Subject: Servo motor with holding brake for our 1.5 kW drive

Hello,

We sell servo drives under our own name to builders of packaging and assembly machines, and have the motors made under contract. We need an AC servo motor with a holding brake and an absolute encoder: 10,000 a year, at about EUR 280 ex works.

It should give 1.5 kW at 2000 rpm, 21.5 N m for short accelerations, and run up to 3000 rpm. Our drive supplies three phases at 230 V, up to 10 A continuously and 32 A for seconds. It also has 24 V ±10 % at 1 A for the brake, which must hold 9 N m with the power off, and a 5 V serial encoder port. Position must survive a power cut without a battery.

The motor bolts to existing machines. The flange is 130 mm square, with a 110 h7 pilot 4 mm high and four 9 mm holes on a 145 mm circle for M8 bolts. The shaft is 22 h6, ends 55 mm from the flange face, and has an 8 x 7 x 40 key and an M5 centre thread. Our power cable fits a MIL-DTL-5015 box receptacle, shell 22, insert 22-22, facing straight out from one side.

Behind the flange face there is 200 mm. The power receptacle may reach 130 mm from the shaft axis. One fitter has to lift the motor into place, so please keep it under 12 kg.

Belts pull on the shaft with 490 N, 28 mm in front of the face, and thrust can reach 196 N either way. The bearings should last 20,000 hours at 2000 rpm under that load.

Machines are hosed down: IP67 with the plugs mated, the shaft passage excepted. Air reaches 40 °C, with no forced cooling. Insulation is to be class F.

Our service shops replace encoders and connectors. They must not have to take the rotor out to do it.

Regards,
Product management, drives

**Design reasoning**

1500 W at 2000 rpm (209 rad/s) is 7.16 N m, and the peak is three times that. The drive's 10 A asks for at least 0.72 N m/A. A rotor 66 mm across and 60 mm long needs a shear of 7.16 / (2π × 0.033² × 0.06) = 17 kPa at its surface, which is reasonable for a motor cooled only by its skin and its mounting plate. That fixes the size of the active part. The real contest is for the 200 mm behind the flange, which has to hold motor, brake and encoder.

**Torque in a short stator**

Overlapping coils would stand about 25 mm out of each end of the stack. Coils wound round single teeth end within 11 mm, which saves some 28 mm; with overlapping coils the motor would be about 207 mm long. So I take 12 teeth and 10 poles.

A one-piece ring of sheets would have slot mouths 3 mm wide, and a winding needle would need room in every slot. I split the ring into twelve T-shaped segments instead. Each is wound from outside, and hooked tongues join them. Segments also nest closely on the steel strip, which serves the price. The die interlocks 120 sheets of 0.5 mm into a stack, so nobody handles loose sheets.

Each tooth carries 32 turns of 1.32 mm wire, so a phase has 128. At 8.6 A that is 8.6 / 1.37 = 6.3 A/mm². I estimate 0.88 N m/A with warm magnets, 7.2 N m at 8.6 A after drag, 28 A at the peak, and 177 V between lines at 3000 rpm and 8.6 A. All of this has to be measured.

The rotor carries thirty bonded magnet shells in three rows, wrapped with glass fibre; the gap is 0.75 mm. Twelve teeth and ten poles cog 60 times a turn, every 6°, so the rows are stepped by 2°. Three identical sintered cores do this: each has three keyways and sits on the key by a different one.

**Holding the ring, and losing the heat**

The frame has to close the ring, take its torque and carry its heat away. In cast iron it would weigh about 1.9 kg more than in aluminium (0.42 litres), and the motor would come to about 11.1 kg, close to the 12 kg allowed. A 6063 extrusion is sawn, bored, milled and tapped, with no casting tool to pay for. Its corners are hollowed for the mounting bolts.

It is shrunk on with 0.18 mm of interference. The hoop stress averages at most 70,000 × 0.18 / 120 = 105 MPa. It is higher where the wall thins to 4 mm at the hollows and round the dowel's hole; before release that peak has to be worked out, with creep when warm, against a proof stress of about 170 MPa. Aluminium outgrows the steel by 0.00137 mm per kelvin, so the grip lasts to about 150 °C, or 125 °C with the bore at its loose limit. A dowel in the back of the yoke backs it up. The winding is potted, which carries heat to the frame, and I estimate 112 °C in the copper at the rating.

**Shaft and bearings**

The belt pulls 28 mm in front of the face and the front bearing's middle lies 17 mm behind it. The bearings are 120 mm apart, so the front one sees 490 × 165 / 120 = 674 N and the rear one 184 N. Thrust of 196 N plus 90 N from the rear wave washer makes 286 N axially. A 6006 rated at about 13.2 kN then has an equivalent load near 0.92 kN, which gives 3000 million turns, or 25,000 hours.

The front bearing is fixed. A cap clamps its outer ring, and a shoulder and a circlip hold the inner one. The rear 6204 slides as the shaft grows. At the 21.4 mm relief before the C45 shaft's collar, the belt bends it with 12 MPa and the peak torque twists it with 11 MPa. Together that is 23 MPa, or 70 MPa with a notch factor of 3, against a fatigue strength near 250 MPa. The collar is induction-hardened to 55 HRC under the seal's lips and stands 1 mm proud of the cap, so a pulley pushed home clears the cap.

**Where the brake goes**

Six springs of 82 N press an armature on a friction disc, and the disc on a fixed plate. Two faces at a mean radius of 38.2 mm give 2 × 492 × 0.4 × 0.0382 = 15 N m, and still 9 N m if friction falls to 0.24.

The brake is 36 mm long. Placed behind the rear bearing, it would need that bearing's 14 mm, its washer and a separate wall in front of it: 19 mm more, or 198 mm in all, and another casting. I put the brake round the bearing instead. The bearing sits in a boss inside the magnet's 56 mm bore. The finished brake then has to pass over the bearing at assembly, so the hub's spline has a root of 49 mm, wider than the bearing's 47 mm.

The coil takes 0.7 A. Wound with 0.355 mm wire it would pull an estimated 850 N across the new 0.2 mm gap, hot and at 21.6 V, and release until the gap had worn to 0.35 mm. But at 26.4 V it would draw more than the drive's 1 A when colder than about 15 °C. So it has 710 turns of 0.335 mm, with 33.5 Ω at 20 °C and 30.9 Ω at 0 °C, and draws 26.4 / 30.9 = 0.86 A at freezing point. The thinner wire gives 0.89 of the ampere-turns. That leaves a pull of about 850 × 0.89² = 670 N, against springs of about 490 N, and it should still release until the gap has worn to 0.89 × 0.35 = 0.3 mm. Ground spacers, chosen from a set, fix the gap.

**Encoder, wires and water**

I buy the encoder: 23 bits, with a turn counter that needs no battery. Fixed straight to the motor shaft it would feel every micron of runout and growth. It keeps its own bearings and is driven through a PEEK Oldham disc that pinches its tongues by 0.04 mm, so there is no backlash.

The twelve coils are soldered to a ring-shaped board with a socket under a window in the frame. The three 2 mm² phase leads are soldered to the power receptacle on the bench and end in a plug. A pedestal carries the receptacle and has room for the leads to lie wound, so it can be laid aside while the plug goes in. Earth has its own screw in the frame. Brake and encoder leads go to two small receptacles on the encoder cover, away from the phases, with enough length to draw the cover off.

O-rings seal the round joints and flat gaskets the receptacles and pedestal, all squeezed by a fifth.

At 10,000 a year, die casting pays for the bracket, cap, rear housing, cover and pedestal, with machining kept to seats, sealing faces and screw holes. Sintering suits the brake hub and magnet body, and stamping the brake's plates.

**Building it**

Segments are wound, slid into a ring, potted and soldered to the board. The frame is heated to 180 °C and the stator dropped in along the dowel to a step. The rotor, already in the front bracket, follows. The rear housing comes with its brake built in, and the shaft is turned until the spline drops in. Then come the pedestal, encoder, cover, shaft seal and key. For service, four screws free the cover and three the encoder; four more free the pedestal. The rotor stays put.

**Against the brief**

- Rated and peak torque, 3000 rpm, drive current: estimated within limits (8.6 of 10 A, 28 of 32 A); to be tested.
- Brake: 9 N m met down to a friction of 0.25, with the gap worn to 0.3 mm; current met, with 0.79 A at 26.4 V and the coil at 20 °C, 0.86 A at 0 °C, and under 1 A down to about -30 °C; release at 21.6 V to be tested.
- Encoder at 5 V and battery-free position: met by the bought unit; the buyer must still tell us the port's protocol and whether it gives 0.15 A.
- Flange 130 mm with four 9 mm holes on 145 mm, pilot 110 h7 × 4 mm, shaft 22 h6 × 55 mm with 8 × 7 × 40 key and M5 thread, power receptacle 22-22: met as drawn.
- Length 179 of 200 mm and receptacle height 114 of 130 mm: met.
- Mass about 9.2 kg by the model's volumes, with 10.5 kg specified: met.
- Bearing life 25,000 h against 20,000 h: met by calculation; the grease is to be tested.
- IP67: to be tested.
- Class F: the stator's wire, resin and films are bought to it; its PBT end caps, FR4 board and 150 °C socket must be proven with them, and so must the brake's coil and bobbin. Running in 40 °C air is to be tested.
- Service without removing the rotor: met.
- EUR 280: not costed; that must be done before release. Segments, extrusion, castings and sintered parts serve it.

Some weak spots stay open. The braked shaft can rock by about 0.6°, from play at the spline and spacers; the buyer has to say whether the machines allow it. The brake has only 0.1 mm of wear before it may fail to release when hot and at low voltage. How many emergency stops that allows must be worked out, and the magnet enlarged if they are too few. A potted stator can't be rewound. The winding has no temperature sensor, so the drive's overload trip must protect it: does the buyer's drive have one that can be set for this motor?

design.py (build123d, millimetres) builds the pieces and their assembly, and ends with product, the parts list, where each made piece names the folder of its shop programs. Its other words: bodies: what moves as one, the first standing still; joins: how the copies of a body hold; joints: a tree, each at 0 in the pose drawn; after: joints that move first; stops: copies that meet at the end of a range; springs: their two ends; cables: drawn only; order: each copy with the way it comes from, and how far; show: about six seconds of the product at work; stands: false if it is held, hung or bolted down; mounted: what a wall, door or bench holds; in_place: wound, tied or threaded where it sits; carries: the load of its use; yearly: how many are made in a year; spec: the ratings, loads, sizes and flows of such a product; drives: what moves each axis; tools: tool points with their payload. Part 1 of 2:

FILE: design.py
"""AC servo motor, 1.5 kW at 2000 rpm, 130 mm flange, with holding brake and absolute encoder."""

import math
from functools import cache

from build123d import *


# Pieces on the axis are drawn with z rearward and y up. A size named ..._Z is a depth behind the mounting face.

# Fits, threads and draft
SLIP = 0.04  # comes off a spigot's diameter
SHRINK = 0.03  # goes onto the diameter of what is pressed or shrunk in
FRAME_SLIP = 0.03  # play of the two spigots that centre the rotor, once the frame is shrunk on
FRAME_OPENS, FRAME_CLOSES = 0.03, 0.04  # the shrink fit opens the frame's front bore and closes its rear one
FRONT_SLIP, REAR_SLIP = FRAME_SLIP - FRAME_OPENS, FRAME_SLIP + FRAME_CLOSES  # come off the spigots' diameters
FRAME_SHRINK = 0.18  # the frame grips the stator up to 150 C, and up to 125 C with its bore at the top of H7
BEARING_GRIP = 0.01  # k5 journals
LEAD_IN = 0.5
DRAFT = 1.5
CORE_DRAFT = 3
PITCH = {2.5: 0.45, 3: 0.5, 4: 0.7, 5: 0.8}
CLEARANCE = {2.5: 2.9, 3: 3.4, 4: 4.5, 5: 5.5}
CORD, GROOVE_W, GROOVE_DEPTH, GROOVE_LAND = 1.5, 2, 1.2, 1.3  # O-rings, squeezed 20 %
GASKET_T, GASKET_GAP = 1.5, 1.2  # flat gaskets as cut, and the room left when metal meets metal

# Front bracket: flange 130, pilot 110 h7, four holes on PCD 145
FLANGE, FLANGE_DIAGONAL, FLANGE_T, FLANGE_R = 130, 165, 11.5, 8
AXIS_HEIGHT = FLANGE / 2
PILOT_D, PILOT_BORE, PILOT_H, RECESS_Z = 110, 102, 4, -1
MOUNT_PCD, MOUNT_HOLE = 145, 9
TIE_AT, TIE_SINK_D, TIE_SINK, TIE_THREAD = (-35, 57), 10.5, 5.5, 12  # four M5 screws in a pinwheel at each end
JACK_AT = (-60, 47.5)  # two M5 holes that press the motor off its seat
SPIGOT_L, WALL = 5, 4
BRACKET_RIBS, RIB_T = 8, 3
MOAT_D, MOAT_BORE, MOAT_DEPTH, BAY_AT, BAY_D = 125.4, 122, 4, (34.5, 55), 12
PITS, PIT_D, PIT_DEPTH = ((-JACK_AT[0], JACK_AT[1]), (53, 43.3)), 3.2, 7

# Bearing cap, which carries the shaft seal
CAP_D, CAP_FACE_Z, CAP_HUB_D, CAP_HUB_Z = 83, -2, 56, -3
CAP_POCKET_D, CAP_POCKET_Z, CAP_RIB_W, CAP_RIB_TURN = 75, -0.5, 7.5, 66
CAP_MOUTH_D, CAP_MOUTH_Z = 49, 1
CAP_SEAT_Z, CAP_GROOVE_Z, CAP_SCREW_PCD, CAP_THREAD, CAP_BOSS_D = 9, 3.5, 71, 6.8, 7.5
CAP_NIP = 0.25  # the cap's back stands clear of the bracket, so that its screws clamp the bearing's outer ring
CAP_BACK_Z = CAP_SEAT_Z - CAP_NIP
SEAL_D, SEAL_LIP_D, SEAL_W, SEAL_Z = 45, 39, 7, 1.5
SEAL_STOP_D, SEAL_STOP_T, SEAL_GRIP = 42, 1.3, 0.09

# Bearings as bore, outside, width and the inner ring's rim
FRONT_BEARING, FRONT_BEARING_Z, FRONT_STOP_D, FRONT_STOP_T = (30, 55, 13, 38), 10.5, 49, 3
REAR_BEARING, REAR_BEARING_Z = (20, 47, 14, 28.6), 130
SEAT_GROOVE_Z = REAR_BEARING_Z + (REAR_BEARING[2] - GROOVE_W) / 2  # its O-ring keeps the sliding outer ring from creeping
WAVE_D, WAVE_BORE, WAVE_T, WAVE_H = 46.6, 39.2, 0.6, 2.2  # as fitted; 3.3 high when free

# Frame
FRAME, FRAME_END_Z, SCOOP, SCOOP_R, FRAME_R = 129, 133, 41.5, 13, 4
FRAME_L = FRAME_END_Z - FLANGE_T
FRAME_REAR_BORE = 118  # its step stops the stator
WINDOW, WINDOW_R, WINDOW_Z = (34, 22), 5, 113.5  # way to the stator's socket
EARTH_X, EARTH_Z = 13, 97.5
STATOR_PIN_D, STATOR_PIN_L, STATOR_PIN_Z, STATOR_PIN_SINK = 4, 6, 47, 0.3  # a dowel under the label keys the stator's yoke
STATOR_PIN_GRIP, STATOR_PIN_PLAY = 0.02, 0.04
LABEL, LABEL_T, LABEL_Z = (60, 36), 0.2, 70

# Stator of 12 wound segments, each a stack of 120 sheets that are interlocked in the die
SLOTS, STATOR_D, STATOR_BORE, STACK_L, STACK_Z, SHEET_T = 12, 120, 67.5, 60, 31, 0.5
SHEETS = round(STACK_L / SHEET_T)
TOOTH_W, SHOE_W, SHOE_TIP_X, SLOT_X, YOKE_X, YOKE_R = 11.5, 14.5, 34.2, 36.2, 52.4, 0.3
TONGUE_AT, TONGUE_D, TONGUE_OUT, TONGUE_PLAY = 57, 2.4, 0.7, 0.06  # the tongue's centre lies beyond the joint, so it hooks
BACK_GROOVE_X = 58  # floor of the groove by which the winder holds a segment and the dowel keys it
DIMPLES, DIMPLE, DIMPLE_H = ((47, 0), (55.5, -8), (55.5, 8)), (3, 3), 0.25  # the interlocks' places, length and width, and depth
PEGS, PEG_L, PEG_PLAY = ((41, 2), (54.5, 3)), 4, 0.1  # radius and hole of each
LINER_T, LINER_LEGS, LINER_LAP = 0.5, (3.4, 7.6), 2.5  # the liner laps the end cap at each end of the stack
CROWN_R = 2
CROWN_H = LINER_LAP + CROWN_R
INNER_CHEEK, OUTER_CHEEK, SHELF = (1.5, 16.5, 8.5), (2, 26, 11), (4, 20, 2)  # thick, wide, high
WIRE_D, WIRE_PITCH = 1.32, 1.44  # grade 2 wire is 1.422 at most over its enamel
COIL_X = SLOT_X + LINER_T + WIRE_PITCH / 2  # the first and third layer lie half a pitch nearer the shoe
COIL_STEPS = ((3, 2), (2, 3), (5, 4))  # rows and layers from the shoe to the yoke: layers of 10, 10, 7 and 5 turns
SEPARATOR, SEPARATOR_T, SEPARATOR_AT = (80, 18.5), 0.25, 44.3  # in the six slots where two phases meet
FRONT_POTTING_D, REAR_POTTING_D, POTTING_BORE, POTTING_H = 119.5, 117.5, 68.5, 10.5
BOARD_D, BOARD_BORE, BOARD_T = 115, 60, 1.6
COIL_END_PCD, COIL_END_TURN, COIL_END_HOLE = 78, 7.5, 1.6
SOCKET, SOCKET_Y, PHASE_PITCH, PHASE_Y, PHASE_HOLE = (20, 11.5, 8), 45, 6.2, 47.5, 2  # wide, long and high; its foot; its three pins
POWER_PLUG, POWER_PLUG_Y, PLUG_KEY = (18.4, 14, 6.4), 49, 1.5
BOARD_Z = STACK_Z + STACK_L + OUTER_CHEEK[2]
SOCKET_Z = BOARD_Z + BOARD_T + SOCKET[2] / 2

# Shaft: end 22 h6 with a DIN 6885 keyway and an M5 centre hole
SHAFT_D, SHAFT_L, SHAFT_CHAMFER, COLLAR_Z, COLLAR_CHAMFER = 22, 55, 0.7, -4, (1, 1.7)
END_THREAD, END_CENTRE_D = 12, 7
SHOULDER_D, CORE_SEAT_D, NECK_D, NECK_Z, HUB_SEAT_D = 36, 30, 29, 98, 26
TAIL_Z, TAIL_END_Z, TAIL_CENTRE_D = 145, 149.8, 3  # the tail ends in the coupling's tongue
RELIEF_W, RELIEF_DEPTH = 2, 0.3  # where the grinding wheel runs out
KEY, HUB_KEY = (8, 7, 40, 4), (6, 6, 14, 3.5)  # wide, high, long, depth in the shaft
KEY_Z, KEY_TURN, KEY_ROOM, KEY_GRIP = -28, -34, 0.3, 0.03  # P9 seats in the shaft
SHAFT_CLIP, HUB_CLIP = (28.6, 1.5, 3.5, 5), (24.9, 1.2, 3.1, 4.5)  # DIN 471 groove, thickness, width, lug
CLIP_PLAY = 0.1

# Rotor of 10 poles
POLES, CORE_D, MAGNET_T, MAGNET_SPAN, MAGNET_ROWS, MAGNET_GAP, SKEW = 10, 60, 2.7, 30, 3, 0.2, 2
BOND, ROTOR_D, RING_D, RING_T, RING_LEAD_IN = 0.03, 66, 62, 3, 0.3
CORE_L = STACK_L / MAGNET_ROWS
CORE_RIB_W, CORE_RIB_H = 2.9, 1  # between the magnets
CORE_TURN = 3 * 360 / POLES + SKEW  # from one keyway to the next: each section is keyed by another, which steps the rows
RING_BORE = CORE_SEAT_D - SHRINK  # brass grows more than the shaft, so it is shrunk on twice as tight

# Spring-applied brake
BRAKE_D, BRAKE_BORE, BRAKE_L, BRAKE_SEAT_Z, BRAKE_PCD, BRAKE_GAP = 106, 56, 22.5, 144, 95, 0.2
BRAKE_COIL_D, BRAKE_COIL_BORE, BRAKE_COIL_L = 84, 68, 18  # the groove
BRAKE_COIL_SINK, BRAKE_COIL_PLAY, BOBBIN_WALL, BOBBIN_ROOT, BOBBIN_RIM, BRAKE_WOUND_D = 0.3, 0.2, 1, 1.1, 0.85, 83.4
LEAD_TURN, LEAD_HOLE_PCD, LEAD_HOLE_D, LEAD_WAY_PCD, LEAD_WAY_D = 180, 71, 10, 62.4, 6  # the leads leave by the body's back and the housing's floor
BRAKE_MOUNT_TURN, BRAKE_SINK_D, BRAKE_SINK, BRAKE_THREAD = 90, 8, 4.5, 8.1
SPRINGS, SPRING_D, SPRING_WIRE, SPRING_COILS, SPRING_FREE, SPRING_POCKET_D, SPRING_POCKET = 6, 8, 1.4, 6, 18, 8.5, 14.2
PLATE_T, ARMATURE_T, PLATE_BORE, PLATE_SINK_D, PLATE_NOTCH_W, PLATE_NOTCH_Y = 3.8, 4.8, 56, 9, 24, 44
DISC_D, DISC_T, TRACK_BORE, DISC_RELIEF = 86, 5, 66, 0.3  # only the outer track rubs
GUIDE_HOLE, SPACER_BORE, SPACER_TURN, SPACER_PLAY, SPACER_THREAD = 7.5, 4.3, 30, 0.15, 9
SPACER_D = GUIDE_HOLE - SPACER_PLAY
SPLINES, SPLINE_ROOT_D, SPLINE_TIP_D, SPLINE_W, SPLINE_L, SPLINE_PLAY, SPLINE_LEAD_IN = 18, 49, 54, (5, 3.2), 9, 0.07, 2.2
HUB_D, HUB_L, HUB_Z = 38, 16, 111
BRAKE_Z = BRAKE_SEAT_Z - BRAKE_L
ARMATURE_Z = BRAKE_Z - BRAKE_GAP - ARMATURE_T
DISC_Z = ARMATURE_Z - DISC_T
SPACER_L = BRAKE_Z - DISC_Z
SPRING_L = SPRING_POCKET + BRAKE_GAP

# Rear housing
REAR_T, REAR_EDGE_R = 6, 1.5
DRUM_D, DRUM_BORE, BOSS_Z, BOSS_PLAY, SCREW_BOSS_D = 116, 108, 129, 0.1, 9
COVER_Z, COVER_BORE, COVER_SCREW_PCD, COVER_THREAD, TURRET_WALL = 155, 76, 92, 7.5, 3
ENCODER_Z, ENCODER_PILOT, ENCODER_PCD, ENCODER_THREAD, ENCODER_BOSS_D = 157, 36, 48, 6.5, 7.5

# Encoder, coupling and cover
ENCODER_FLANGE_D, ENCODER_FLANGE_T, ENCODER_D, ENCODER_H, ENCODER_BOARD_T = 56, 2.5, 41, 12, 1.2
ENCODER_SHAFT_D, CODE_DISC_D, CODE_DISC_AT = 6, 32, 9
ENCODER_PLUG, ENCODER_PLUG_Y, SOCKET_WALL = (10, 5, 4), 9, 0.5
ENCODER_PLUG_Z = ENCODER_Z + ENCODER_H + ENCODER_BOARD_T + SOCKET_WALL
OLDHAM_D, OLDHAM_DISC_L, OLDHAM_TONGUE = 19, 8, (4, 3)
OLDHAM_GRIP, OLDHAM_GAP = 0.04, 0.8  # the slots pinch their tongues; each gap takes up tolerances and the shaft's growth
BODY_L, COVER_D, COVER_ROOM, COVER_WALL, COVER_R, EAR_T = 179, 82, 75, 2.5, 4, 4
COVER_L = BODY_L - COVER_Z
PAD_W, PAD_Y, SIGNAL_Z, BRAKE_PAD_TURN = 25, 45, 166.5, -90  # two pads, for the signal and the brake receptacle
SIGNAL_FLANGE, SIGNAL_FLANGE_T, SIGNAL_HOLES, SIGNAL_D, SIGNAL_H, SIGNAL_TAIL_D, SIGNAL_TAIL = 22, 1.6, 16, 15, 11, 11, 9
SIGNAL_THREAD, SIGNAL_GASKET_D, SIGNAL_RECESS_D = 5.2, 16, 17.5
BRAKE_PLUG, BRAKE_PLUG_OUT, BRAKE_PLUG_PITCH = (3.3, 4.5, 6), 3, 1.5

# Pedestal and power receptacle: MIL-DTL-5015 shell 22 with insert 22-22, thread 1 3/8-18 UNEF
PEDESTAL_Z, PEDESTAL_H, PEDESTAL_BASE, PEDESTAL_TOP, PEDESTAL_R = 111, 27.5, (45.5, 43), (42, 41.5), 2.5
FOOT_R, FOOT_BLEND, PEDESTAL_LAND = 0.8, 1.2, (9, 0.3)  # the land runs up the middle of the front wall
FOOT_W, FOOT_T, FOOT_DIP, FOOT_HOLES = 65, 4.5, (10, 0.8), (56, 23)
PEDESTAL_ROOM, PEDESTAL_ROOF, FOOT_THREAD, POWER_THREAD = (39, 36), 3.5, 7.5, 6
RAIL, FOOT_GASKET, POWER_GASKET_D, POWER_RECESS_D = (6, 33), (48, 42.5), 34.5, 37  # the foot stands on two rails beside its gasket
POWER_FLANGE, POWER_FLANGE_T, POWER_HOLES, POWER_D, POWER_BORE, POWER_H, POWER_PITCH = 41, 2.8, 31.75, 34.9, 30.5, 21, 1.41
POWER_TAIL_D, POWER_TAIL, INSERT_D, COLLAR_H, CUP_L, TAIL_ROOM = 28, 7, 25.4, 0.4, 4, 1
PIN_D, PIN_SQUARE, PIN_H = 3.6, 10, 19
PEDESTAL_Y = FRAME / 2 + GASKET_GAP
POWER_Y = PEDESTAL_Y + PEDESTAL_H
LUG_D, LUG_T, LUG_L, LUG_TUBE, LUG_BARREL = 8, 1.6, 14, 4.2, 7  # earth terminal on a seat that is masked bare
LOCK_WASHER_D, LOCK_WASHER_W, LOCK_WASHER_T = 7.6, 1.5, 0.9  # DIN 127 B, pressed flat

# Leads
POWER_LEAD_D, BRAKE_LEAD_D, SIGNAL_LEAD_D = 2.4, 1.2, 3
POWER_WINDINGS = {  # across and forward from the pedestal's middle, height above the frame, heading, climb; no bend under R7.4
    "red": ((-3, 15, 12, 175, 0.3), (-17, -5, 9.5, 280, -0.3), (-8, -13.5, 6.5, 0, 0)),
    "white": ((-13.5, -0.5, 12, 235, 0.5), (-10, -14, 14, 330, -0.2), (5.5, -7.5, 2, 60, 0.1)),
    "blue": ((-3, -4, 6.5, 295, 0), (14, -11.5, 5, 35, 0), (16.5, -1.5, 5, 115, 0)),
    "green": ((-13, -12, 3, 315, 0), (17, -1.5, 2, 100, 0.1), (7, 9, 2.5, 175, 0.4))}
LOOP_D, LOOP_BEND, LOOP_TURNS = 55, 11, (140, 210, 285, 0)
BRAKE_LOOP_D, BRAKE_LOOP_TURNS = 59, (215, 270)

ON_BASE = (Align.CENTER, Align.CENTER, Align.MIN)


# Patterns and sketches that several pieces share

def polar(d, turn):
    """The point on a circle of diameter d."""
    return d / 2 * math.cos(math.radians(turn)), d / 2 * math.sin(math.radians(turn))


def ring_of(d, count, turn=0):
    return [polar(d, turn + 360 * k / count) for k in range(count)]


def corners(w, h):
    return [(-w / 2, -h / 2), (w / 2, -h / 2), (w / 2, h / 2), (-w / 2, h / 2)]


def lean(height, angle=DRAFT):
    """What a drafted wall loses over its height."""
    return height * math.tan(math.radians(angle))


TIE_HOLES = [(TIE_AT[0], TIE_AT[1]), (-TIE_AT[1], TIE_AT[0]), (-TIE_AT[0], -TIE_AT[1]), (TIE_AT[1], -TIE_AT[0])]
JACK_HOLES = [JACK_AT, (-JACK_AT[0], -JACK_AT[1])]
MOUNT_HOLES = ring_of(MOUNT_PCD, 4, 45)
CAP_HOLES = ring_of(CAP_SCREW_PCD, 3, CAP_RIB_TURN)
BRAKE_HOLES = ring_of(BRAKE_PCD, 3, BRAKE_MOUNT_TURN)
SPACER_HOLES = ring_of(BRAKE_PCD, 3, SPACER_TURN)
SPRING_HOLES = ring_of(BRAKE_PCD, SPRINGS)
COVER_HOLES = ring_of(COVER_SCREW_PCD, 4, 45)
ENCODER_HOLES = ring_of(ENCODER_PCD, 3, 30)
COIL_ENDS = ring_of(COIL_END_PCD, 2 * SLOTS, -COIL_END_TURN)
PHASE_PADS = [(k * PHASE_PITCH, PHASE_Y) for k in (1, 0, -1)]
POWER_PINS = corners(PIN_SQUARE, PIN_SQUARE)


def outline(points, plane=Plane.XY):
    """A closed sketch through points; a third number rounds that corner."""
    with BuildSketch() as flat:
        with BuildLine():
            Polyline(*[p[:2] for p in points], close=True)
        make_face()
        for x, y, radius in (p for p in points if len(p) == 3):
            fillet(flat.vertices().sort_by_distance((x, y, 0))[0], radius)
    return plane * flat.sketch


def section(points):
    """Half a section as (radius, z), to be revolved about z."""
    return outline(points, Plane.XZ)


def tube(d, bore, length):
    with BuildPart() as ring:
        Cylinder(d / 2, length, align=ON_BASE)
        Hole(bore / 2)
    return ring.part


def o_ring_groove(d, z):
    """The groove from z rearward in a spigot of diameter d."""
    floor = d / 2 - GROOVE_DEPTH
    return section([(floor, z), (d / 2, z), (d / 2, z + GROOVE_W), (floor, z + GROOVE_W)])


def drilled_depth(d, thread):
    """How deep a blind tapped hole is drilled."""
    return thread + 2 * PITCH[d]


@cache
def tapped(d, thread):
    """A blind tapped hole from z = 0 downward."""
    core, deep = (d - PITCH[d]) / 2, drilled_depth(d, thread)
    with BuildPart() as hole:
        revolve(section([(0, 0), (d / 2, 0), (d / 2, -thread), (core, -thread), (core, -deep), (0, -deep - lean(core, 20))]), Axis.Z)
    return hole.part


def frame_points(width):
    """The square with hollowed corners, which leave room for the mounting bolts."""
    half, scoop = width / 2, SCOOP + (width - FRAME) / 2
    quarter = [(half, scoop, FRAME_R), (scoop, scoop, SCOOP_R), (scoop, half, FRAME_R)]
    return [(c * x - s * y, s * x + c * y, r) for c, s in ((1, 0), (0, 1), (-1, 0), (0, -1)) for x, y, r in quarter]


def flange_outline():
    with BuildSketch() as flat:
        Rectangle(FLANGE, FLANGE)
        Circle(FLANGE_DIAGONAL / 2, mode=Mode.INTERSECT)
        fillet(flat.vertices(), FLANGE_R)
    return flat.sketch


def spline_points(play=0):
    """The brake hub's teeth; with play, the hole in the friction disc."""
    tooth = [(SPLINE_ROOT_D / 2 + play, -SPLINE_W[0] / 2 - play), (SPLINE_TIP_D / 2 + play, -SPLINE_W[1] / 2 - play)]
    tooth += [(x, -y) for x, y in reversed(tooth)]
    return [(c * x - s * y, s * x + c * y) for c, s in ring_of(2, SPLINES) for x, y in tooth]


def hub_keyway(bore, key):
    """A DIN 6885 keyway towards +x in a hub."""
    wide, high, _, deep = key
    reach = bore / 2 - deep + high + KEY_ROOM
    return outline([(0, -wide / 2), (reach, -wide / 2), (reach, wide / 2), (0, wide / 2)])


# Housing

def flange_cores(stock=0):
    """A moat under the frame's end and four pits in each ear, which keep the flange's walls even"""
    with BuildPart() as cores:
        with BuildSketch(Plane.XY.offset(FLANGE_T - MOAT_DEPTH)) as flat:
            Circle(MOAT_D / 2)
            with PolarLocations(0, 4), Locations(BAY_AT):
                Circle(BAY_D / 2)
            fillet([v for v in flat.vertices() if MOAT_D / 2 - 0.1 < math.hypot(v.X, v.Y) < MOAT_D / 2 + 0.1 and abs(v.Y) > 1], 2)
            Circle(MOAT_BORE / 2, mode=Mode.SUBTRACT)
            with PolarLocations(MOAT_D / 2, 4, math.degrees(math.atan2(TIE_AT[1], TIE_AT[0]))):
                Rectangle(TIE_SINK_D, TIE_SINK_D, mode=Mode.SUBTRACT)
        extrude(amount=MOAT_DEPTH + stock, taper=-CORE_DRAFT)
        with BuildSketch(Plane.XY.offset(FLANGE_T - PIT_DEPTH)):
            with PolarLocations(0, 4), Locations(*PITS, *[(y, x) for x, y in PITS]):
                Circle(PIT_D / 2)
        extrude(amount=PIT_DEPTH + stock, taper=-CORE_DRAFT)
    return cores.part


def make_front_bracket():
    """Die casting. z = 0 is the mounting face."""
    pilot, cap, seat, spigot = PILOT_D / 2, CAP_D / 2, FRONT_BEARING[1] / 2, (STATOR_D - FRONT_SLIP) / 2
    stop = FRONT_BEARING_Z + FRONT_BEARING[2]
    hub_end, web, floor, end = stop + FRONT_STOP_T, CAP_SEAT_Z + WALL, RECESS_Z + WALL, FLANGE_T + SPIGOT_L
    with BuildPart() as bracket:
        extrude(Plane.XY.offset(FLANGE_T) * flange_outline(), amount=-FLANGE_T, taper=DRAFT)
        Cylinder(spigot - 1, FLANGE_T, align=ON_BASE, mode=Mode.SUBTRACT)
        revolve(section([
            (spigot, 0), (pilot, 0), (pilot, LEAD_IN - PILOT_H), (pilot - LEAD_IN, -PILOT_H),
            (PILOT_BORE / 2, -PILOT_H), (PILOT_BORE / 2 - lean(PILOT_H + RECESS_Z, 2 * CORE_DRAFT), RECESS_Z, 0.8),
            (cap + LEAD_IN, RECESS_Z), (cap, RECESS_Z + 2 * LEAD_IN), (cap, CAP_SEAT_Z),
            (seat + LEAD_IN, CAP_SEAT_Z), (seat, CAP_SEAT_Z + LEAD_IN), (seat, stop), (FRONT_STOP_D / 2, stop), (FRONT_STOP_D / 2, hub_end),
            (seat + WALL - lean(hub_end - web, CORE_DRAFT), hub_end, 1), (seat + WALL, web, 1),
            (cap + WALL - lean(web - floor, CORE_DRAFT), web, 1.5), (cap + WALL, floor, 1.5),
            (spigot - WALL - lean(end - floor, CORE_DRAFT), floor, 1.5), (spigot - WALL, end),
            (spigot - LEAD_IN, end), (spigot, end - LEAD_IN)]), Axis.Z)
        with BuildSketch(Plane.XY.offset(floor - 1)):  # ribs
            with PolarLocations((cap + spigot) / 2, BRACKET_RIBS, 180 / BRACKET_RIBS):
                Rectangle(spigot - cap - WALL, RIB_T + 1)
        extrude(amount=FLANGE_T - floor, taper=CORE_DRAFT)
        add(flange_cores(), mode=Mode.SUBTRACT)
        revolve(o_ring_groove(STATOR_D, FLANGE_T + GROOVE_LAND), Axis.Z, mode=Mode.SUBTRACT)
        with Locations(Rot(180, 0, 0)):
            with Locations(*[(x, -y) for x, y in TIE_HOLES]):
                CounterBoreHole(CLEARANCE[5] / 2, TIE_SINK_D / 2, TIE_SINK)
            with Locations(*[(x, -y) for x, y in JACK_HOLES]):
                CounterSinkHole(5 / 2, 5 / 2 + LEAD_IN, counter_sink_angle=90)
        with Locations(*MOUNT_HOLES):
            Hole(MOUNT_HOLE / 2)
        with Locations(*CAP_HOLES):
            Hole(CLEARANCE[3] / 2)
    return bracket.part


def make_bearing_cap():
    """Bare die casting; clamps the front bearing and carries the seal. z = 0 is the mounting face."""
    rim, hub, pocket, nose = (CAP_D - SLIP) / 2, CAP_HUB_D / 2, CAP_POCKET_D / 2, (FRONT_BEARING[1] - SLIP) / 2
    stop, back, slope = SEAL_Z + SEAL_W, CAP_POCKET_Z + 3, 0.5
    with BuildPart() as cap:
        revolve(section([
            (CAP_MOUTH_D / 2, CAP_HUB_Z), (hub, CAP_HUB_Z, 0.5), (hub + slope, CAP_FACE_Z),
            (rim - LEAD_IN, CAP_FACE_Z), (rim, CAP_FACE_Z + LEAD_IN), (rim, CAP_BACK_Z - LEAD_IN), (rim - LEAD_IN, CAP_BACK_Z),
            (pocket + lean(CAP_BACK_Z - back, CORE_DRAFT), CAP_BACK_Z), (pocket, back, 1),
            (nose + 1 + lean(CAP_BACK_Z - back, CORE_DRAFT), back, 1), (nose + 1, CAP_BACK_Z), (nose, CAP_BACK_Z),
            (nose, FRONT_BEARING_Z - 0.3), (nose - 0.3, FRONT_BEARING_Z), (FRONT_STOP_D / 2, FRONT_BEARING_Z),
            (FRONT_STOP_D / 2, stop + SEAL_STOP_T), (SEAL_STOP_D / 2, stop + SEAL_STOP_T), (SEAL_STOP_D / 2, stop), (SEAL_D / 2, stop),
            (SEAL_D / 2, CAP_MOUTH_Z + 2 * LEAD_IN), (SEAL_D / 2 + LEAD_IN, CAP_MOUTH_Z), (CAP_MOUTH_D / 2, CAP_MOUTH_Z)]), Axis.Z)
        with BuildPart(mode=Mode.SUBTRACT) as pockets:
            with BuildSketch(Plane.XY.offset(CAP_FACE_Z)) as flat:
                Circle(pocket)
                Circle(hub + slope, mode=Mode.SUBTRACT)
                with PolarLocations((hub + pocket) / 2, 3, CAP_RIB_TURN):
                    Rectangle(hub, CAP_RIB_W, mode=Mode.SUBTRACT)
                fillet(flat.vertices(), 1.3)
            extrude(amount=CAP_POCKET_Z - CAP_FACE_Z, taper=15)
            fillet(pockets.edges().group_by(Axis.Z)[-1], 0.6)
        with BuildSketch(Plane.XY.offset(back - 1)):  # a screw boss behind each rib
            with Locations(*CAP_HOLES):
                Circle(CAP_BOSS_D / 2 + 0.5)
        extrude(amount=CAP_BACK_Z - back + 1, taper=CORE_DRAFT)
        revolve(o_ring_groove(CAP_D, CAP_GROOVE_Z), Axis.Z, mode=Mode.SUBTRACT)
        with Locations(*[(x, y, CAP_BACK_Z) for x, y in CAP_HOLES]):
            add(tapped(3, CAP_THREAD), mode=Mode.SUBTRACT)
    return cap.part


def make_frame():
    """Extrusion, shrunk on the stator. z = 0 is its front end."""
    front, rear, step = STATOR_D / 2, FRAME_REAR_BORE / 2, STACK_Z + STACK_L - FLANGE_T
    top = Plane((0, FRAME / 2, -FLANGE_T), x_dir=(1, 0, 0), z_dir=(0, 1, 0))
    with BuildPart() as frame:
        extrude(outline(frame_points(FRAME)), amount=FRAME_L, dir=(0, 0, 1))
        revolve(section([
            (0, 0), (front + LEAD_IN, 0), (front, 2 * LEAD_IN), (front, step), (rear, step),
            (rear, FRAME_L - 2 * LEAD_IN), (rear + LEAD_IN, FRAME_L), (0, FRAME_L)]), Axis.Z, mode=Mode.SUBTRACT)
        with Locations(*[Pos(x, y, z) * Rot(flip, 0, 0) for x, y in TIE_HOLES for z, flip in ((0, 180), (FRAME_L, 0))]):
            add(tapped(5, TIE_THREAD), mode=Mode.SUBTRACT)
        with BuildSketch(top):
            with Locations((0, -WINDOW_Z)):
                RectangleRounded(*WINDOW, WINDOW_R)
            with Locations((EARTH_X, -EARTH_Z)):
                Circle(4 / 2)
        extrude(amount=-FRAME / 4, mode=Mode.SUBTRACT)
        with BuildSketch(top):  # the window's edge is broken for the leads
            with Locations((0, -WINDOW_Z)):
                RectangleRounded(*(size + 2 * LEAD_IN for size in WINDOW), WINDOW_R + LEAD_IN)
        extrude(amount=-2 * LEAD_IN, taper=45, mode=Mode.SUBTRACT)
        with Locations(Plane((FRAME / 2, 0, STATOR_PIN_Z - FLANGE_T), z_dir=(1, 0, 0))):
            CounterSinkHole((STATOR_PIN_D - STATOR_PIN_GRIP) / 2, STATOR_PIN_D / 2 + STATOR_PIN_SINK, FRAME / 4, 90)
        with Locations(*[top.location * Pos(x, y - PEDESTAL_Z) for x, y in corners(*FOOT_HOLES)]):
            add(tapped(3, FOOT_THREAD), mode=Mode.SUBTRACT)
    return frame.part


def make_rear_housing():
    """Die casting; carries the brake, the rear bearing and the encoder. z = 0 is the joint with the frame."""
    spigot, boss, seat = (FRAME_REAR_BORE - REAR_SLIP) / 2, (BRAKE_BORE - BOSS_PLAY) / 2, REAR_BEARING[1] / 2
    turret, pilot = (COVER_BORE - SLIP) / 2, ENCODER_PILOT / 2
    nose, floor, ledge, land, end = (z - FRAME_END_Z for z in (BOSS_Z, BRAKE_SEAT_Z, REAR_BEARING_Z + REAR_BEARING[2] + WAVE_H, COVER_Z, ENCODER_Z))
    back, roof, crest, groove = floor + WALL, ledge + 3, land + SPIGOT_L, SEAT_GROOVE_Z - FRAME_END_Z
    with BuildPart() as housing:
        extrude(outline(frame_points(FLANGE)), amount=REAR_T, dir=(0, 0, 1), taper=DRAFT)
        fillet(housing.edges().group_by(Axis.Z)[-1], REAR_EDGE_R)
        Cylinder(DRUM_BORE / 2 + 2, REAR_T, align=ON_BASE, mode=Mode.SUBTRACT)
        revolve(section([
            (spigot, 0), (spigot, LEAD_IN - SPIGOT_L), (spigot - LEAD_IN, -SPIGOT_L),
            (DRUM_BORE / 2 + lean(SPIGOT_L + floor, CORE_DRAFT), -SPIGOT_L), (DRUM_BORE / 2, floor),
            (boss, floor), (boss, nose + LEAD_IN), (boss - LEAD_IN, nose), (seat + LEAD_IN, nose), (seat, nose + LEAD_IN),
            (seat, ledge), (pilot, ledge), (pilot, end - LEAD_IN), (pilot + LEAD_IN, end),
            (pilot + 3, end), (pilot + 3 + lean(end - roof, CORE_DRAFT), roof, 1),
            (turret - TURRET_WALL - lean(crest - roof, CORE_DRAFT), roof, 1), (turret - TURRET_WALL, crest),
            (turret - LEAD_IN, crest), (turret, crest - LEAD_IN), (turret, land), (turret + 2, land),
            (turret + 2 + lean(land - back, CORE_DRAFT), back, 1.5), (DRUM_D / 2 - lean(WALL, CORE_DRAFT), back, 2),
            (DRUM_D / 2, REAR_T), (DRUM_D / 2, 0)]), Axis.Z)
        for holes, d, foot, top in ((COVER_HOLES, SCREW_BOSS_D, back, land), (BRAKE_HOLES, SCREW_BOSS_D, back, land), (ENCODER_HOLES, ENCODER_BOSS_D, roof, end)):
            with Locations(*[(x, y, foot - 2) for x, y in holes]):  # screw bosses
                Cone(d / 2 + lean(top - foot + 2, CORE_DRAFT), d / 2, top - foot + 2, align=ON_BASE)
        with BuildSketch(Plane.XY.offset(back - 1)):  # webs from the bosses to the cover's seat
            with PolarLocations(COVER_SCREW_PCD / 2 - WALL, 4, 45):
                Rectangle(2 * RIB_T + 1, RIB_T + 2)
            with PolarLocations(COVER_SCREW_PCD / 2 - WALL, 3, BRAKE_MOUNT_TURN):
                Rectangle(2 * RIB_T + 1, RIB_T + 2)
        extrude(amount=land - back + 1, taper=CORE_DRAFT)
        revolve(o_ring_groove(FRAME_REAR_BORE, -GROOVE_LAND - GROOVE_W), Axis.Z, mode=Mode.SUBTRACT)
        revolve(o_ring_groove(COVER_BORE, land + GROOVE_LAND), Axis.Z, mode=Mode.SUBTRACT)
        revolve(o_ring_groove(2 * (seat + GROOVE_DEPTH), groove), Axis.Z, mode=Mode.SUBTRACT)
        with Locations(*TIE_HOLES):
            Hole(CLEARANCE[5] / 2)
        with Locations((*polar(LEAD_WAY_PCD, LEAD_TURN), floor)):
            Cylinder(LEAD_WAY_D / 2, roof - floor + 1, align=ON_BASE, mode=Mode.SUBTRACT)
        with Locations(*[Pos(x, y, floor) * Rot(180, 0, 0) for x, y in BRAKE_HOLES]):
            add(tapped(4, BRAKE_THREAD), mode=Mode.SUBTRACT)
        with Locations(*[(x, y, land) for x, y in COVER_HOLES]):
            add(tapped(4, COVER_THREAD), mode=Mode.SUBTRACT)
        with Locations(*[(x, y, end) for x, y in ENCODER_HOLES]):
            add(tapped(3, ENCODER_THREAD), mode=Mode.SUBTRACT)
    return housing.part


def cover_blank(pad_y=PAD_Y, pad_draft=0):
    """The cup with its ears and the pads for the two receptacles. z = 0 is its rim."""
    outer, room, roof, bored = COVER_D / 2, COVER_ROOM / 2, COVER_L - COVER_WALL, SPIGOT_L + LEAD_IN
    with BuildPart() as cover:
        revolve(section([(0, 0), (outer, 0), (outer - lean(COVER_L), COVER_L, COVER_R), (0, COVER_L)]), Axis.Z)
        with BuildSketch():
            with PolarLocations(COVER_SCREW_PCD / 2 - SCREW_BOSS_D / 2, 4, 45):
                SlotCenterToCenter(SCREW_BOSS_D, SCREW_BOSS_D + 1)
        extrude(amount=EAR_T, taper=CORE_DRAFT)
        for turn in (0, BRAKE_PAD_TURN):
            loft([outline([(-w, COVER_D / 3), (w, COVER_D / 3), (w, y), (-w, y)], Plane.XY.offset(z).rotated((0, 0, turn)))
                  for w, y, z in ((PAD_W / 2, pad_y, 0), (PAD_W / 2 - lean(COVER_L), pad_y - pad_draft, COVER_L - 1))], ruled=True)
        revolve(section([(0, 0), (room, 0), (room, bored), (room - lean(roof - bored), roof, COVER_R - 1.5), (0, roof)]), Axis.Z, mode=Mode.SUBTRACT)
    return cover.part


def make_encoder_cover():
    """Die casting"""
    bore, bored = COVER_BORE / 2, SPIGOT_L + LEAD_IN
    top = Plane((0, PAD_Y, SIGNAL_Z - COVER_Z), x_dir=(1, 0, 0), z_dir=(0, 1, 0))
    pads = [Plane(Rot(0, 0, turn) * top.location) for turn in (0, BRAKE_PAD_TURN)]
    with BuildPart() as cover:
        add(cover_blank())
        revolve(section([(0, 0), (bore + LEAD_IN, 0), (bore, 2 * LEAD_IN), (bore, bored), (0, bored)]), Axis.Z, mode=Mode.SUBTRACT)
        with Locations(*COVER_HOLES):
            Hole(CLEARANCE[4] / 2)
        with Locations(*pads):
            CounterBoreHole((SIGNAL_TAIL_D + TAIL_ROOM) / 2, SIGNAL_RECESS_D / 2, GASKET_GAP, PAD_W / 2)
        with Locations(*[pad.location * Pos(x, y) for pad in pads for x, y in corners(SIGNAL_HOLES, SIGNAL_HOLES)]):
            add(tapped(2.5, SIGNAL_THREAD), mode=Mode.SUBTRACT)
    return cover.part


def pedestal_blank():
    """The hollow box on its foot. z = 0 lies on the gasket, y runs along the motor."""
    ceiling, post_end = PEDESTAL_H - PEDESTAL_ROOF, PEDESTAL_H - POWER_THREAD - 3.5
    with BuildPart() as room:
        with BuildSketch():
            RectangleRounded(*PEDESTAL_ROOM, PEDESTAL_R)
        extrude(amount=ceiling, taper=DRAFT)
        fillet(room.edges().group_by(Axis.Z)[-1], 1)
        with BuildSketch(Plane.XY.offset(post_end)):  # corner posts for the receptacle's screws
            with GridLocations(POWER_HOLES + 3, POWER_HOLES + 3, 2, 2):
                RectangleRounded(9, 9, 3)
        extrude(amount=PEDESTAL_H - post_end, taper=-CORE_DRAFT, mode=Mode.SUBTRACT)
    with BuildPart() as pedestal:
        with BuildSketch():
            RectangleRounded(FOOT_W, PEDESTAL_BASE[1], PEDESTAL_R - 1)
        extrude(amount=FOOT_T, taper=DRAFT)
        fillet(pedestal.edges().group_by(Axis.Z)[-1], FOOT_R)
        dip = [(-FOOT_DIP[0] / 2 - 2, FOOT_T), (2 - FOOT_DIP[0] / 2, FOOT_T - FOOT_DIP[1], 5)]
        extrude(outline(dip + [(-y, *rest) for y, *rest in reversed(dip)], Plane.YZ), amount=FOOT_W, both=True, mode=Mode.SUBTRACT)
        with BuildSketch():
            RectangleRounded(*PEDESTAL_BASE, PEDESTAL_R)
        with BuildSketch(Plane.XY.offset(PEDESTAL_H)):
            RectangleRounded(*PEDESTAL_TOP, PEDESTAL_R)
        loft(ruled=True)
        wide, proud = PEDESTAL_LAND
        loft([outline([(-wide / 2 - proud, y), (-wide / 2 - proud, y - 1), (wide / 2 + proud, y - 1), (wide / 2 + proud, y), (wide / 2, y + proud), (-wide / 2, y + proud)], Plane.XY.offset(z))
              for y, z in ((PEDESTAL_BASE[1] / 2, 0), (PEDESTAL_TOP[1] / 2, PEDESTAL_H))], ruled=True)
        wall = lambda z: (PEDESTAL_BASE[0] + (PEDESTAL_TOP[0] - PEDESTAL_BASE[0]) * z / PEDESTAL_H) / 2
        low, high, out = FOOT_T - 2 * FOOT_DIP[1], FOOT_T + 2 * FOOT_BLEND, wall(FOOT_T) + 1.25 * FOOT_BLEND
        blend = [(wall(low) - 1, low), (out, low), (out, FOOT_T), (wall(FOOT_T), FOOT_T, FOOT_BLEND), (wall(high) - 0.05, high), (wall(high) - 1, high)]
        for side in (-1, 1):
            extrude(outline([(side * x, *rest) for x, *rest in blend], Plane.XZ), amount=PEDESTAL_BASE[1] / 2 - PEDESTAL_R, both=True)
        add(room.part, mode=Mode.SUBTRACT)
    return pedestal.part


def make_pedestal():
    """Die casting; carries the power receptacle."""
    with BuildPart() as pedestal:
        add(pedestal_blank())
        with BuildSketch():
            with GridLocations(FOOT_HOLES[0], 0, 2, 1):
                Rectangle(*RAIL)
        extrude(amount=-GASKET_GAP)
        with Locations((0, 0, PEDESTAL_H)):
            CounterBoreHole((POWER_TAIL_D + TAIL_ROOM) / 2, POWER_RECESS_D / 2, GASKET_GAP)
        with Locations(*corners(*FOOT_HOLES)):
            Hole(CLEARANCE[3] / 2)
        with Locations(*[(x, y, PEDESTAL_H) for x, y in corners(POWER_HOLES, POWER_HOLES)]):
            add(tapped(3, POWER_THREAD), mode=Mode.SUBTRACT)
    return pedestal.part


FOOT_GASKET_EDGE = [(x, y, 1) for x, y in corners(*FOOT_GASKET)]


def make_pedestal_gasket():
    with BuildPart() as gasket:
        with BuildSketch():
            add(outline(FOOT_GASKET_EDGE))
            RectangleRounded(*PEDESTAL_ROOM, PEDESTAL_R, mode=Mode.SUBTRACT)
        extrude(amount=GASKET_T, dir=(0, 0, 1))
    return gasket.part


def gasket_bore(tail):
    """A receptacle's tail centres its gasket."""
    return tail + TAIL_ROOM / 2


def make_power_gasket():
    return tube(POWER_GASKET_D, gasket_bore(POWER_TAIL_D), GASKET_T)


def make_signal_gasket():
    return tube(SIGNAL_GASKET_D, gasket_bore(SIGNAL_TAIL_D), GASKET_T)


LABEL_EDGE = [(x, y, 2) for x, y in corners(*LABEL)]


def make_rating_label():
    with BuildPart() as label:
        extrude(outline(LABEL_EDGE), amount=LABEL_T, dir=(0, 0, 1))
    return label.part


# Stator; a segment's tooth lies along x

def lamination_face():
    """Yoke, tooth and shoe, with a hooked tongue on one edge, its groove in the other, and a groove in the back.
    Twelve butt to a ring that is FRAME_SHRINK over the frame's bore; as fitted"""
    half, far, centre = 180 / SLOTS, STATOR_D / 2 + 5, -FRAME_SHRINK / 4  # the free ring's centre
    hook = math.degrees(TONGUE_OUT / TONGUE_AT)
    side = [(STATOR_BORE / 2 - 3, SHOE_W / 2), (SHOE_TIP_X, SHOE_W / 2), (SLOT_X, TOOTH_W / 2), (YOKE_X, TOOTH_W / 2, YOKE_R),
            (YOKE_X, lean(YOKE_X - centre, half)), (far, lean(far - centre, half))]
    with BuildSketch() as flat:
        add(outline([(x, -y, *r) for x, y, *r in side] + side[::-1]))
        Circle(STATOR_BORE / 2, mode=Mode.SUBTRACT)
        with Locations((centre, 0)):
            Circle((STATOR_D + FRAME_SHRINK) / 2, mode=Mode.INTERSECT)
            with Locations(polar(2 * TONGUE_AT, hook + half)):
                Circle(TONGUE_D / 2)
            with Locations(polar(2 * TONGUE_AT, hook - half)):
                Circle((TONGUE_D + TONGUE_PLAY) / 2, mode=Mode.SUBTRACT)
        with Locations((BACK_GROOVE_X, 0)):
            Rectangle(STATOR_PIN_L, STATOR_PIN_D + STATOR_PIN_PLAY, align=(Align.MIN, Align.CENTER), mode=Mode.SUBTRACT)
        for x, d in PEGS:
            with Locations((x, 0)):
                Circle(d / 2, mode=Mode.SUBTRACT)
    return flat.sketch


def make_stator_lamination():
    """Three half-sheared dimples are pressed into the pits of the next sheet."""
    with BuildPart() as sheet:
        extrude(lamination_face(), amount=SHEET_T, dir=(0, 0, 1))
        with Locations(*DIMPLES):
            Box(*DIMPLE, SHEET_T + DIMPLE_H, align=ON_BASE)
            Box(*DIMPLE, DIMPLE_H, align=ON_BASE, mode=Mode.SUBTRACT)
    return sheet.part


def make_stator_end_sheet():
    """Every 120th sheet is pierced where the others are dimpled, which parts one stack from the next."""
    with BuildPart() as sheet:
        extrude(lamination_face(), amount=SHEET_T, dir=(0, 0, 1))
        with Locations(*DIMPLES):
            Box(*DIMPLE, SHEET_T, align=ON_BASE, mode=Mode.SUBTRACT)
    return sheet.part


COIL_W = sum(rows for rows, _ in COIL_STEPS) * WIRE_PITCH
WOUND_W = TOOTH_W + 2 * LINER_T


@cache
def make_end_cap():
    """Insulates a tooth's end between the two liners, and keeps the coil between two cheeks. z = 0 lies on the stack."""
    inner, outer, side = SLOT_X - INNER_CHEEK[0] / 2, YOKE_X + OUTER_CHEEK[0] / 2, TOOTH_W / 2
    crown = [(-side, 0), (side, 0), (side - lean(CROWN_H), CROWN_H, CROWN_R), (lean(CROWN_H) - side, CROWN_H, CROWN_R)]
    with BuildPart() as cap:
        extrude(outline(crown, Plane.YZ.offset(inner)), amount=outer - inner, dir=(1, 0, 0))
        for x, (thick, wide, high) in ((inner, INNER_CHEEK), (outer, OUTER_CHEEK), (outer + SHELF[0] / 2, SHELF)):
            with BuildSketch():
                with Locations((x, 0)):
                    Rectangle(thick, wide)
            extrude(amount=high, taper=1)
        with BuildSketch():  # cored from below, beside the peg
            with Locations(*[((SLOT_X + YOKE_X) / 2, way * TOOTH_W / 4) for way in (-1, 1)]):
                RectangleRounded(YOKE_X - SLOT_X - 2, TOOTH_W / 4, 0.6)
        extrude(amount=LINER_LAP, taper=2, mode=Mode.SUBTRACT)
        for x, d in PEGS:
            with Locations((x, 0, -PEG_L)):
                Cone((d - PEG_PLAY) / 2 - lean(PEG_L), (d - PEG_PLAY) / 2, PEG_L, align=ON_BASE)
    return cap.part


def liner_face():
    y, t = TOOTH_W / 2, LINER_T
    short, long = (y + leg for leg in LINER_LEGS)
    return outline([
        (SLOT_X, short), (SLOT_X, y, YOKE_R), (YOKE_X, y, YOKE_R), (YOKE_X, long),
        (YOKE_X - t, long), (YOKE_X - t, y + t), (SLOT_X + t, y + t), (SLOT_X + t, short)])


LINER_L = STACK_L + 2 * LINER_LAP


@cache
def make_slot_liner():
    """A channel between tooth and coil; the path round its end to the iron is 3 long. z = 0 is the middle of the stack."""
    with BuildPart() as liner:
        extrude(liner_face(), amount=LINER_L / 2, both=True)
    return liner.part


SEPARATOR_EDGE = [(x, y, 1) for x, y in corners(*SEPARATOR)]
SEPARATOR_TURNS = [720 * (k + 0.75) / SLOTS for k in range(SLOTS // 2)]
IN_SLOT = Plane((SEPARATOR_AT, SEPARATOR_T / 2, 0), x_dir=(0, 0, 1), z_dir=(0, -1, 0)).location


@cache
def make_phase_separator():
    """Stands between the coils of two phases, over their whole length."""
    with BuildPart() as strip:
        extrude(outline(SEPARATOR_EDGE), amount=SEPARATOR_T, dir=(0, 0, 1))
    return strip.part


@cache
def make_coil(crest=0.4):
    """Wire wound over liners and end caps; both its ends rise through the board. z = 0 is the middle of the stack."""
    long, x = STACK_L + 2 * CROWN_H, COIL_X
    bands = [(1, layers) for rows, layers in COIL_STEPS for _ in range(rows)] if crest else COIL_STEPS
    with BuildPart() as coil:
        for rows, layers in bands:
            build = WIRE_PITCH * (1 + (layers - 1) * math.sin(math.radians(60)))  # each layer nests in the one below
            with BuildPart() as band:
                with BuildSketch(Plane.YZ.offset(x)):
                    RectangleRounded(WOUND_W + 2 * build, long + 2 * build, CROWN_R + build)
                extrude(amount=rows * WIRE_PITCH)
                if crest:
                    chamfer(band.edges().group_by(Axis.X)[0] + band.edges().group_by(Axis.X)[-1], crest)
            x += rows * WIRE_PITCH
        with BuildSketch(Plane.YZ.offset(COIL_X)):
            RectangleRounded(WOUND_W, long, CROWN_R)
        extrude(amount=COIL_W, mode=Mode.SUBTRACT)
        with BuildSketch(Plane.XY.offset(long / 2 + 1)):
            with Locations(*COIL_ENDS[:2]):
                Circle(WIRE_D / 2)
        extrude(amount=OUTER_CHEEK[2] - CROWN_H + BOARD_T)
    return coil.part


def potting(d, end):
    """Epoxy round the end windings, at the front (end = -1) or the rear (end = 1). z = 0 lies on the stack."""
    with BuildPart() as resin:
        Cylinder(d / 2, POTTING_H, align=ON_BASE)
        Hole(POTTING_BORE / 2)
        with PolarLocations(0, SLOTS):
            add(make_end_cap(), mode=Mode.SUBTRACT)
            with Locations(Pos(0, 0, -STACK_L / 2) * Rot(90 - 90 * end, 0, 0)):
                add(make_coil(crest=0), mode=Mode.SUBTRACT)
            with Locations(*[Pos(0, 0, -STACK_L / 2) * Rot(flip, 0, 0) for flip in (0, 180)]):
                add(make_slot_liner(), mode=Mode.SUBTRACT)
        with Locations(*[Pos(0, 0, -STACK_L / 2) * Rot(0, 0, end * turn) * IN_SLOT for turn in SEPARATOR_TURNS]):
            add(make_phase_separator(), mode=Mode.SUBTRACT)
    return resin.part.solids().sort_by(SortBy.VOLUME)[-1]


def make_front_potting():
    return potting(FRONT_POTTING_D, -1)


def make_rear_potting():
    """A flared notch leads the frame's dowel into the groove of the first segment."""
    near, mouth = STATOR_PIN_D / 2 + 0.1, STATOR_PIN_D
    with BuildPart() as resin:
        add(potting(REAR_POTTING_D, 1))
        extrude(outline([(-near, 0), (near, 0), (mouth, POTTING_H), (-mouth, POTTING_H)], Plane.YZ.offset(BACK_GROOVE_X)), amount=STATOR_PIN_L, dir=(1, 0, 0), mode=Mode.SUBTRACT)
    return resin.part


def make_wiring_board():
    """Joins the 12 coils in a star and carries the socket for the three phases."""
    with BuildPart() as board:
        Cylinder(BOARD_D / 2, BOARD_T, align=ON_BASE)
        Hole(BOARD_BORE / 2)
        with Locations(*COIL_ENDS):
            Hole(COIL_END_HOLE / 2)
        with Locations(*PHASE_PADS):
            Hole(PHASE_HOLE / 2)
    return board.part


# Rotor; all keys lie towards +x

FRONT_SHOULDER_Z = FRONT_BEARING_Z + FRONT_BEARING[2]
RING_Z = (STACK_Z - RING_T, STACK_Z + STACK_L)
CLIP_Z = (FRONT_BEARING_Z - SHAFT_CLIP[1], RING_Z[1] + RING_T)
SHAFT_STEPS = [  # diameter, front, rear
    (SHAFT_D, -SHAFT_L, COLLAR_Z),
    (FRONT_BEARING[0] + BEARING_GRIP, COLLAR_Z, FRONT_SHOULDER_Z),
    (SHOULDER_D, FRONT_SHOULDER_Z, RING_Z[0]),
    (CORE_SEAT_D + SHRINK, RING_Z[0], NECK_Z),
    (NECK_D, NECK_Z, HUB_Z),
    (HUB_SEAT_D + SHRINK, HUB_Z, REAR_BEARING_Z),
    (REAR_BEARING[0] + BEARING_GRIP, REAR_BEARING_Z, TAIL_Z),
    (OLDHAM_D, TAIL_Z, TAIL_END_Z)]

SHAFT_GROOVES = [  # floor diameter, front, width
    (SHAFT_D - 2 * RELIEF_DEPTH, COLLAR_Z - RELIEF_W / 2, RELIEF_W / 2),
    (SHAFT_CLIP[0], CLIP_Z[0] - CLIP_PLAY, SHAFT_CLIP[1] + CLIP_PLAY),
    (FRONT_BEARING[0] - 2 * RELIEF_DEPTH, FRONT_SHOULDER_Z - RELIEF_W, RELIEF_W),
    (CORE_SEAT_D - 2 * RELIEF_DEPTH, RING_Z[0], RELIEF_W / 2),
    (SHAFT_CLIP[0], CLIP_Z[1], SHAFT_CLIP[1] + CLIP_PLAY),
    (HUB_SEAT_D - 2 * RELIEF_DEPTH, HUB_Z, RELIEF_W / 2),
    (HUB_CLIP[0], HUB_Z + HUB_L, HUB_CLIP[1] + CLIP_PLAY),
    (REAR_BEARING[0] - 2 * RELIEF_DEPTH, REAR_BEARING_Z, RELIEF_W)]
KEYWAYS = [(SHAFT_D, KEY_Z, KEY), (CORE_SEAT_D, STACK_Z + STACK_L / 2, KEY), (HUB_SEAT_D, HUB_Z + HUB_L / 2, HUB_KEY)]


def shaft_points():
    """The shaft's outside from tip to tail, each step with its lead-in."""
    chamfers = [(SHAFT_CHAMFER, SHAFT_CHAMFER), COLLAR_CHAMFER]
    points = []
    for (d, front, rear), (across, along) in zip(SHAFT_STEPS, chamfers):
        points += [(d / 2 - across, front), (d / 2, front + along), (d / 2, rear)]
    points.append((SHOULDER_D / 2, FRONT_SHOULDER_Z))
    for d, front, rear in SHAFT_STEPS[2:]:
        points += [(d / 2, front), (d / 2, rear - 0.3), (d / 2 - 0.3, rear)]
    return list(dict.fromkeys(points))


def make_shaft():
    """z = 0 lies in the mounting face."""
    with BuildPart() as shaft:
        revolve(section([(0, -SHAFT_L), *shaft_points(), (0, TAIL_END_Z)]), Axis.Z)
        for d, z, wide in SHAFT_GROOVES:
            revolve(section([(d / 2, z), (SHOULDER_D, z), (SHOULDER_D, z + wide), (d / 2, z + wide)]), Axis.Z, mode=Mode.SUBTRACT)
        for d, z, (wide, _, long, deep) in KEYWAYS:
            with BuildSketch(Plane((d / 2 - deep, 0, z), x_dir=(0, 0, 1), z_dir=(1, 0, 0))):
                SlotOverall(long, wide - KEY_GRIP)
            extrude(amount=2 * deep, mode=Mode.SUBTRACT)
        with BuildSketch(Plane.XY.offset(TAIL_END_Z)):  # the coupling's tongue
            with GridLocations(0, OLDHAM_TONGUE[0] + OLDHAM_D, 1, 2):
                Rectangle(2 * OLDHAM_D, OLDHAM_D)
        extrude(amount=-OLDHAM_TONGUE[1], mode=Mode.SUBTRACT)
        with Locations(Pos(0, 0, -SHAFT_L) * Rot(180, 0, 0)):
            add(tapped(5, END_THREAD), mode=Mode.SUBTRACT)
        for d, z, way in ((END_CENTRE_D, -SHAFT_L, 1), (TAIL_CENTRE_D, TAIL_END_Z, -1)):  # 60 degree centres
            revolve(section([(0, z), (d / 2, z), (0, z + way * lean(d / 2, 60))]), Axis.Z, mode=Mode.SUBTRACT)
    return shaft.part


def sleeve_points(d, bore, length, edge=LEAD_IN):
    """A turned sleeve with a lead-in at both ends of its bore."""
    return [(bore / 2 + edge, 0), (d / 2, 0), (d / 2, length), (bore / 2 + edge, length), (bore / 2, length - edge), (bore / 2, edge)]


def core_face():
    """Ten ribs space the magnets."""
    with BuildSketch() as flat:
        Circle(CORE_D / 2)
        with PolarLocations(CORE_D / 2, POLES):
            Rectangle(2 * CORE_RIB_H, CORE_RIB_W)
    return flat.sketch


def core_keyways():
    with BuildSketch() as flat:
        with Locations(*[Rot(0, 0, -row * CORE_TURN) for row in range(MAGNET_ROWS)]):
            add(hub_keyway(CORE_SEAT_D, KEY))
    return flat.sketch


def make_rotor_core():
    """One of three sections of sintered iron, each with a row of magnets; the lead-in is at z = 0."""
    bore = CORE_SEAT_D / 2
    with BuildPart() as core:
        extrude(core_face(), amount=CORE_L)
        revolve(section([(0, 0), (bore + LEAD_IN, 0), (bore, LEAD_IN), (bore, CORE_L), (0, CORE_L)]), Axis.Z, mode=Mode.SUBTRACT)
        extrude(core_keyways(), amount=CORE_L, dir=(0, 0, 1), mode=Mode.SUBTRACT)
    return core.part


def make_balance_ring():
    """Drilled as each rotor needs it; the lead-in is at z = 0."""
    bore = RING_BORE / 2
    with BuildPart() as ring:
        revolve(section([(bore + RING_LEAD_IN, 0), (RING_D / 2, 0), (RING_D / 2, RING_T), (bore, RING_T), (bore, RING_LEAD_IN)]), Axis.Z)
    return ring.part


def make_magnet():
    """Bonded between two ribs while it is unmagnetised; the finished rotor is magnetised, clocked by its keyway."""
    inner, outer, long = CORE_D / 2 + BOND, CORE_D / 2 + MAGNET_T, CORE_L - MAGNET_GAP
    with BuildPart() as magnet:
        revolve(section([(inner, 0), (outer, 0), (outer, long), (inner, long)]), Axis.Z, MAGNET_SPAN)
    return magnet.part


def make_magnet_wrap():
    return tube(ROTOR_D, CORE_D + 2 * MAGNET_T, STACK_L)


# Brake

def coil_room():
    """The magnet body's groove."""
    with BuildSketch() as flat:
        Circle(BRAKE_COIL_D / 2)
        Circle(BRAKE_COIL_BORE / 2, mode=Mode.SUBTRACT)
    return flat.sketch


def make_brake_body():
    """Pot magnet of soft iron. z = 0 is the pole face."""
    with BuildPart() as body:
        revolve(section(sleeve_points(BRAKE_D, BRAKE_BORE, BRAKE_L)), Axis.Z)
        extrude(coil_room(), amount=BRAKE_COIL_L, mode=Mode.SUBTRACT)
        with Locations(*SPRING_HOLES):
            Cylinder(SPRING_POCKET_D / 2, SPRING_POCKET, align=ON_BASE, mode=Mode.SUBTRACT)
        with Locations(*[Pos(x, y) * Rot(180, 0, 0) for x, y in BRAKE_HOLES]):
            CounterBoreHole(CLEARANCE[4] / 2, BRAKE_SINK_D / 2, BRAKE_SINK)
        with Locations(*[Pos(x, y) * Rot(180, 0, 0) for x, y in SPACER_HOLES]):
            add(tapped(4, SPACER_THREAD), mode=Mode.SUBTRACT)
        with Locations((*polar(LEAD_HOLE_PCD, LEAD_TURN), BRAKE_L)):
            Hole(LEAD_HOLE_D / 2, BRAKE_L - BRAKE_COIL_L + 1)
    return body.part


BOBBIN_L, BOBBIN_BORE, BOBBIN_D = BRAKE_COIL_L - BRAKE_COIL_SINK, BRAKE_COIL_BORE + BRAKE_COIL_PLAY, BRAKE_COIL_D - BRAKE_COIL_PLAY


def bobbin_window(d):
    """Half the section between the bobbin's two tapered flanges, out to that diameter."""
    barrel = BOBBIN_BORE / 2 + BOBBIN_WALL + lean(BOBBIN_L / 2, 0.5)
    flange = BOBBIN_ROOT + (BOBBIN_RIM - BOBBIN_ROOT) * (d / 2 - barrel) / (BOBBIN_D / 2 - barrel)
    return section([(barrel, BOBBIN_ROOT), (d / 2, flange), (d / 2, BOBBIN_L - flange), (barrel, BOBBIN_L - BOBBIN_ROOT)])


def make_brake_bobbin():
    """Insulates the coil from the iron. z = 0 is the flange on the poles' side; the leads leave by a slit in the other."""
    bore = BOBBIN_BORE / 2
    with BuildPart() as bobbin:
        revolve(section([(bore + lean(BOBBIN_L / 2, 0.5), 0), (BOBBIN_D / 2, 0), (BOBBIN_D / 2, BOBBIN_L),
                         (bore + lean(BOBBIN_L / 2, 0.5), BOBBIN_L), (bore, BOBBIN_L / 2)]), Axis.Z)
        revolve(bobbin_window(BOBBIN_D), Axis.Z, mode=Mode.SUBTRACT)
        with BuildSketch(Plane.XY.offset(BOBBIN_L)):
            with PolarLocations(BOBBIN_D / 2, 1, LEAD_TURN):
                SlotOverall(BOBBIN_D - BOBBIN_BORE - 3, 3 * BRAKE_LEAD_D)
        extrude(amount=-2 * BOBBIN_ROOT, mode=Mode.SUBTRACT)
    return bobbin.part


def make_brake_coil():
    """The winding under a wrap of 0.15; its wire with the enamel fills 77 % of the room. z = 0 as on the bobbin."""
    with BuildPart() as coil:
        revolve(bobbin_window(BRAKE_WOUND_D), Axis.Z)
    return coil.part


def make_brake_armature():
    """Three reamed holes slide on the spacers, which take the torque."""
    with BuildPart() as armature:
        add(tube(BRAKE_D, PLATE_BORE, ARMATURE_T))
        with Locations(*SPACER_HOLES):
            Hole(GUIDE_HOLE / 2)
    return armature.part


def plate_face():
    """Whichever way it is put on, one of its three notches clears the stator's socket."""
    with BuildSketch() as flat:
        Circle(BRAKE_D / 2)
        with PolarLocations(PLATE_NOTCH_Y + PLATE_NOTCH_W / 2, 3, BRAKE_MOUNT_TURN):
            RectangleRounded(PLATE_NOTCH_W, PLATE_NOTCH_W, 2, mode=Mode.SUBTRACT)
        fillet(flat.vertices().filter_by(lambda v: math.hypot(v.X, v.Y) > BRAKE_D / 2 - 0.1 and abs(v.Y) > 1), 2)
        Circle(PLATE_BORE / 2, mode=Mode.SUBTRACT)
    return flat.sketch


def make_brake_plate():
    """z = 0 is the side of the screw heads."""
    with BuildPart() as plate:
        extrude(plate_face(), amount=PLATE_T)
        with Locations(*[Pos(x, y) * Rot(180, 0, 0) for x, y in SPACER_HOLES]):
            CounterSinkHole(CLEARANCE[4] / 2, PLATE_SINK_D / 2, counter_sink_angle=90)
    return plate.part
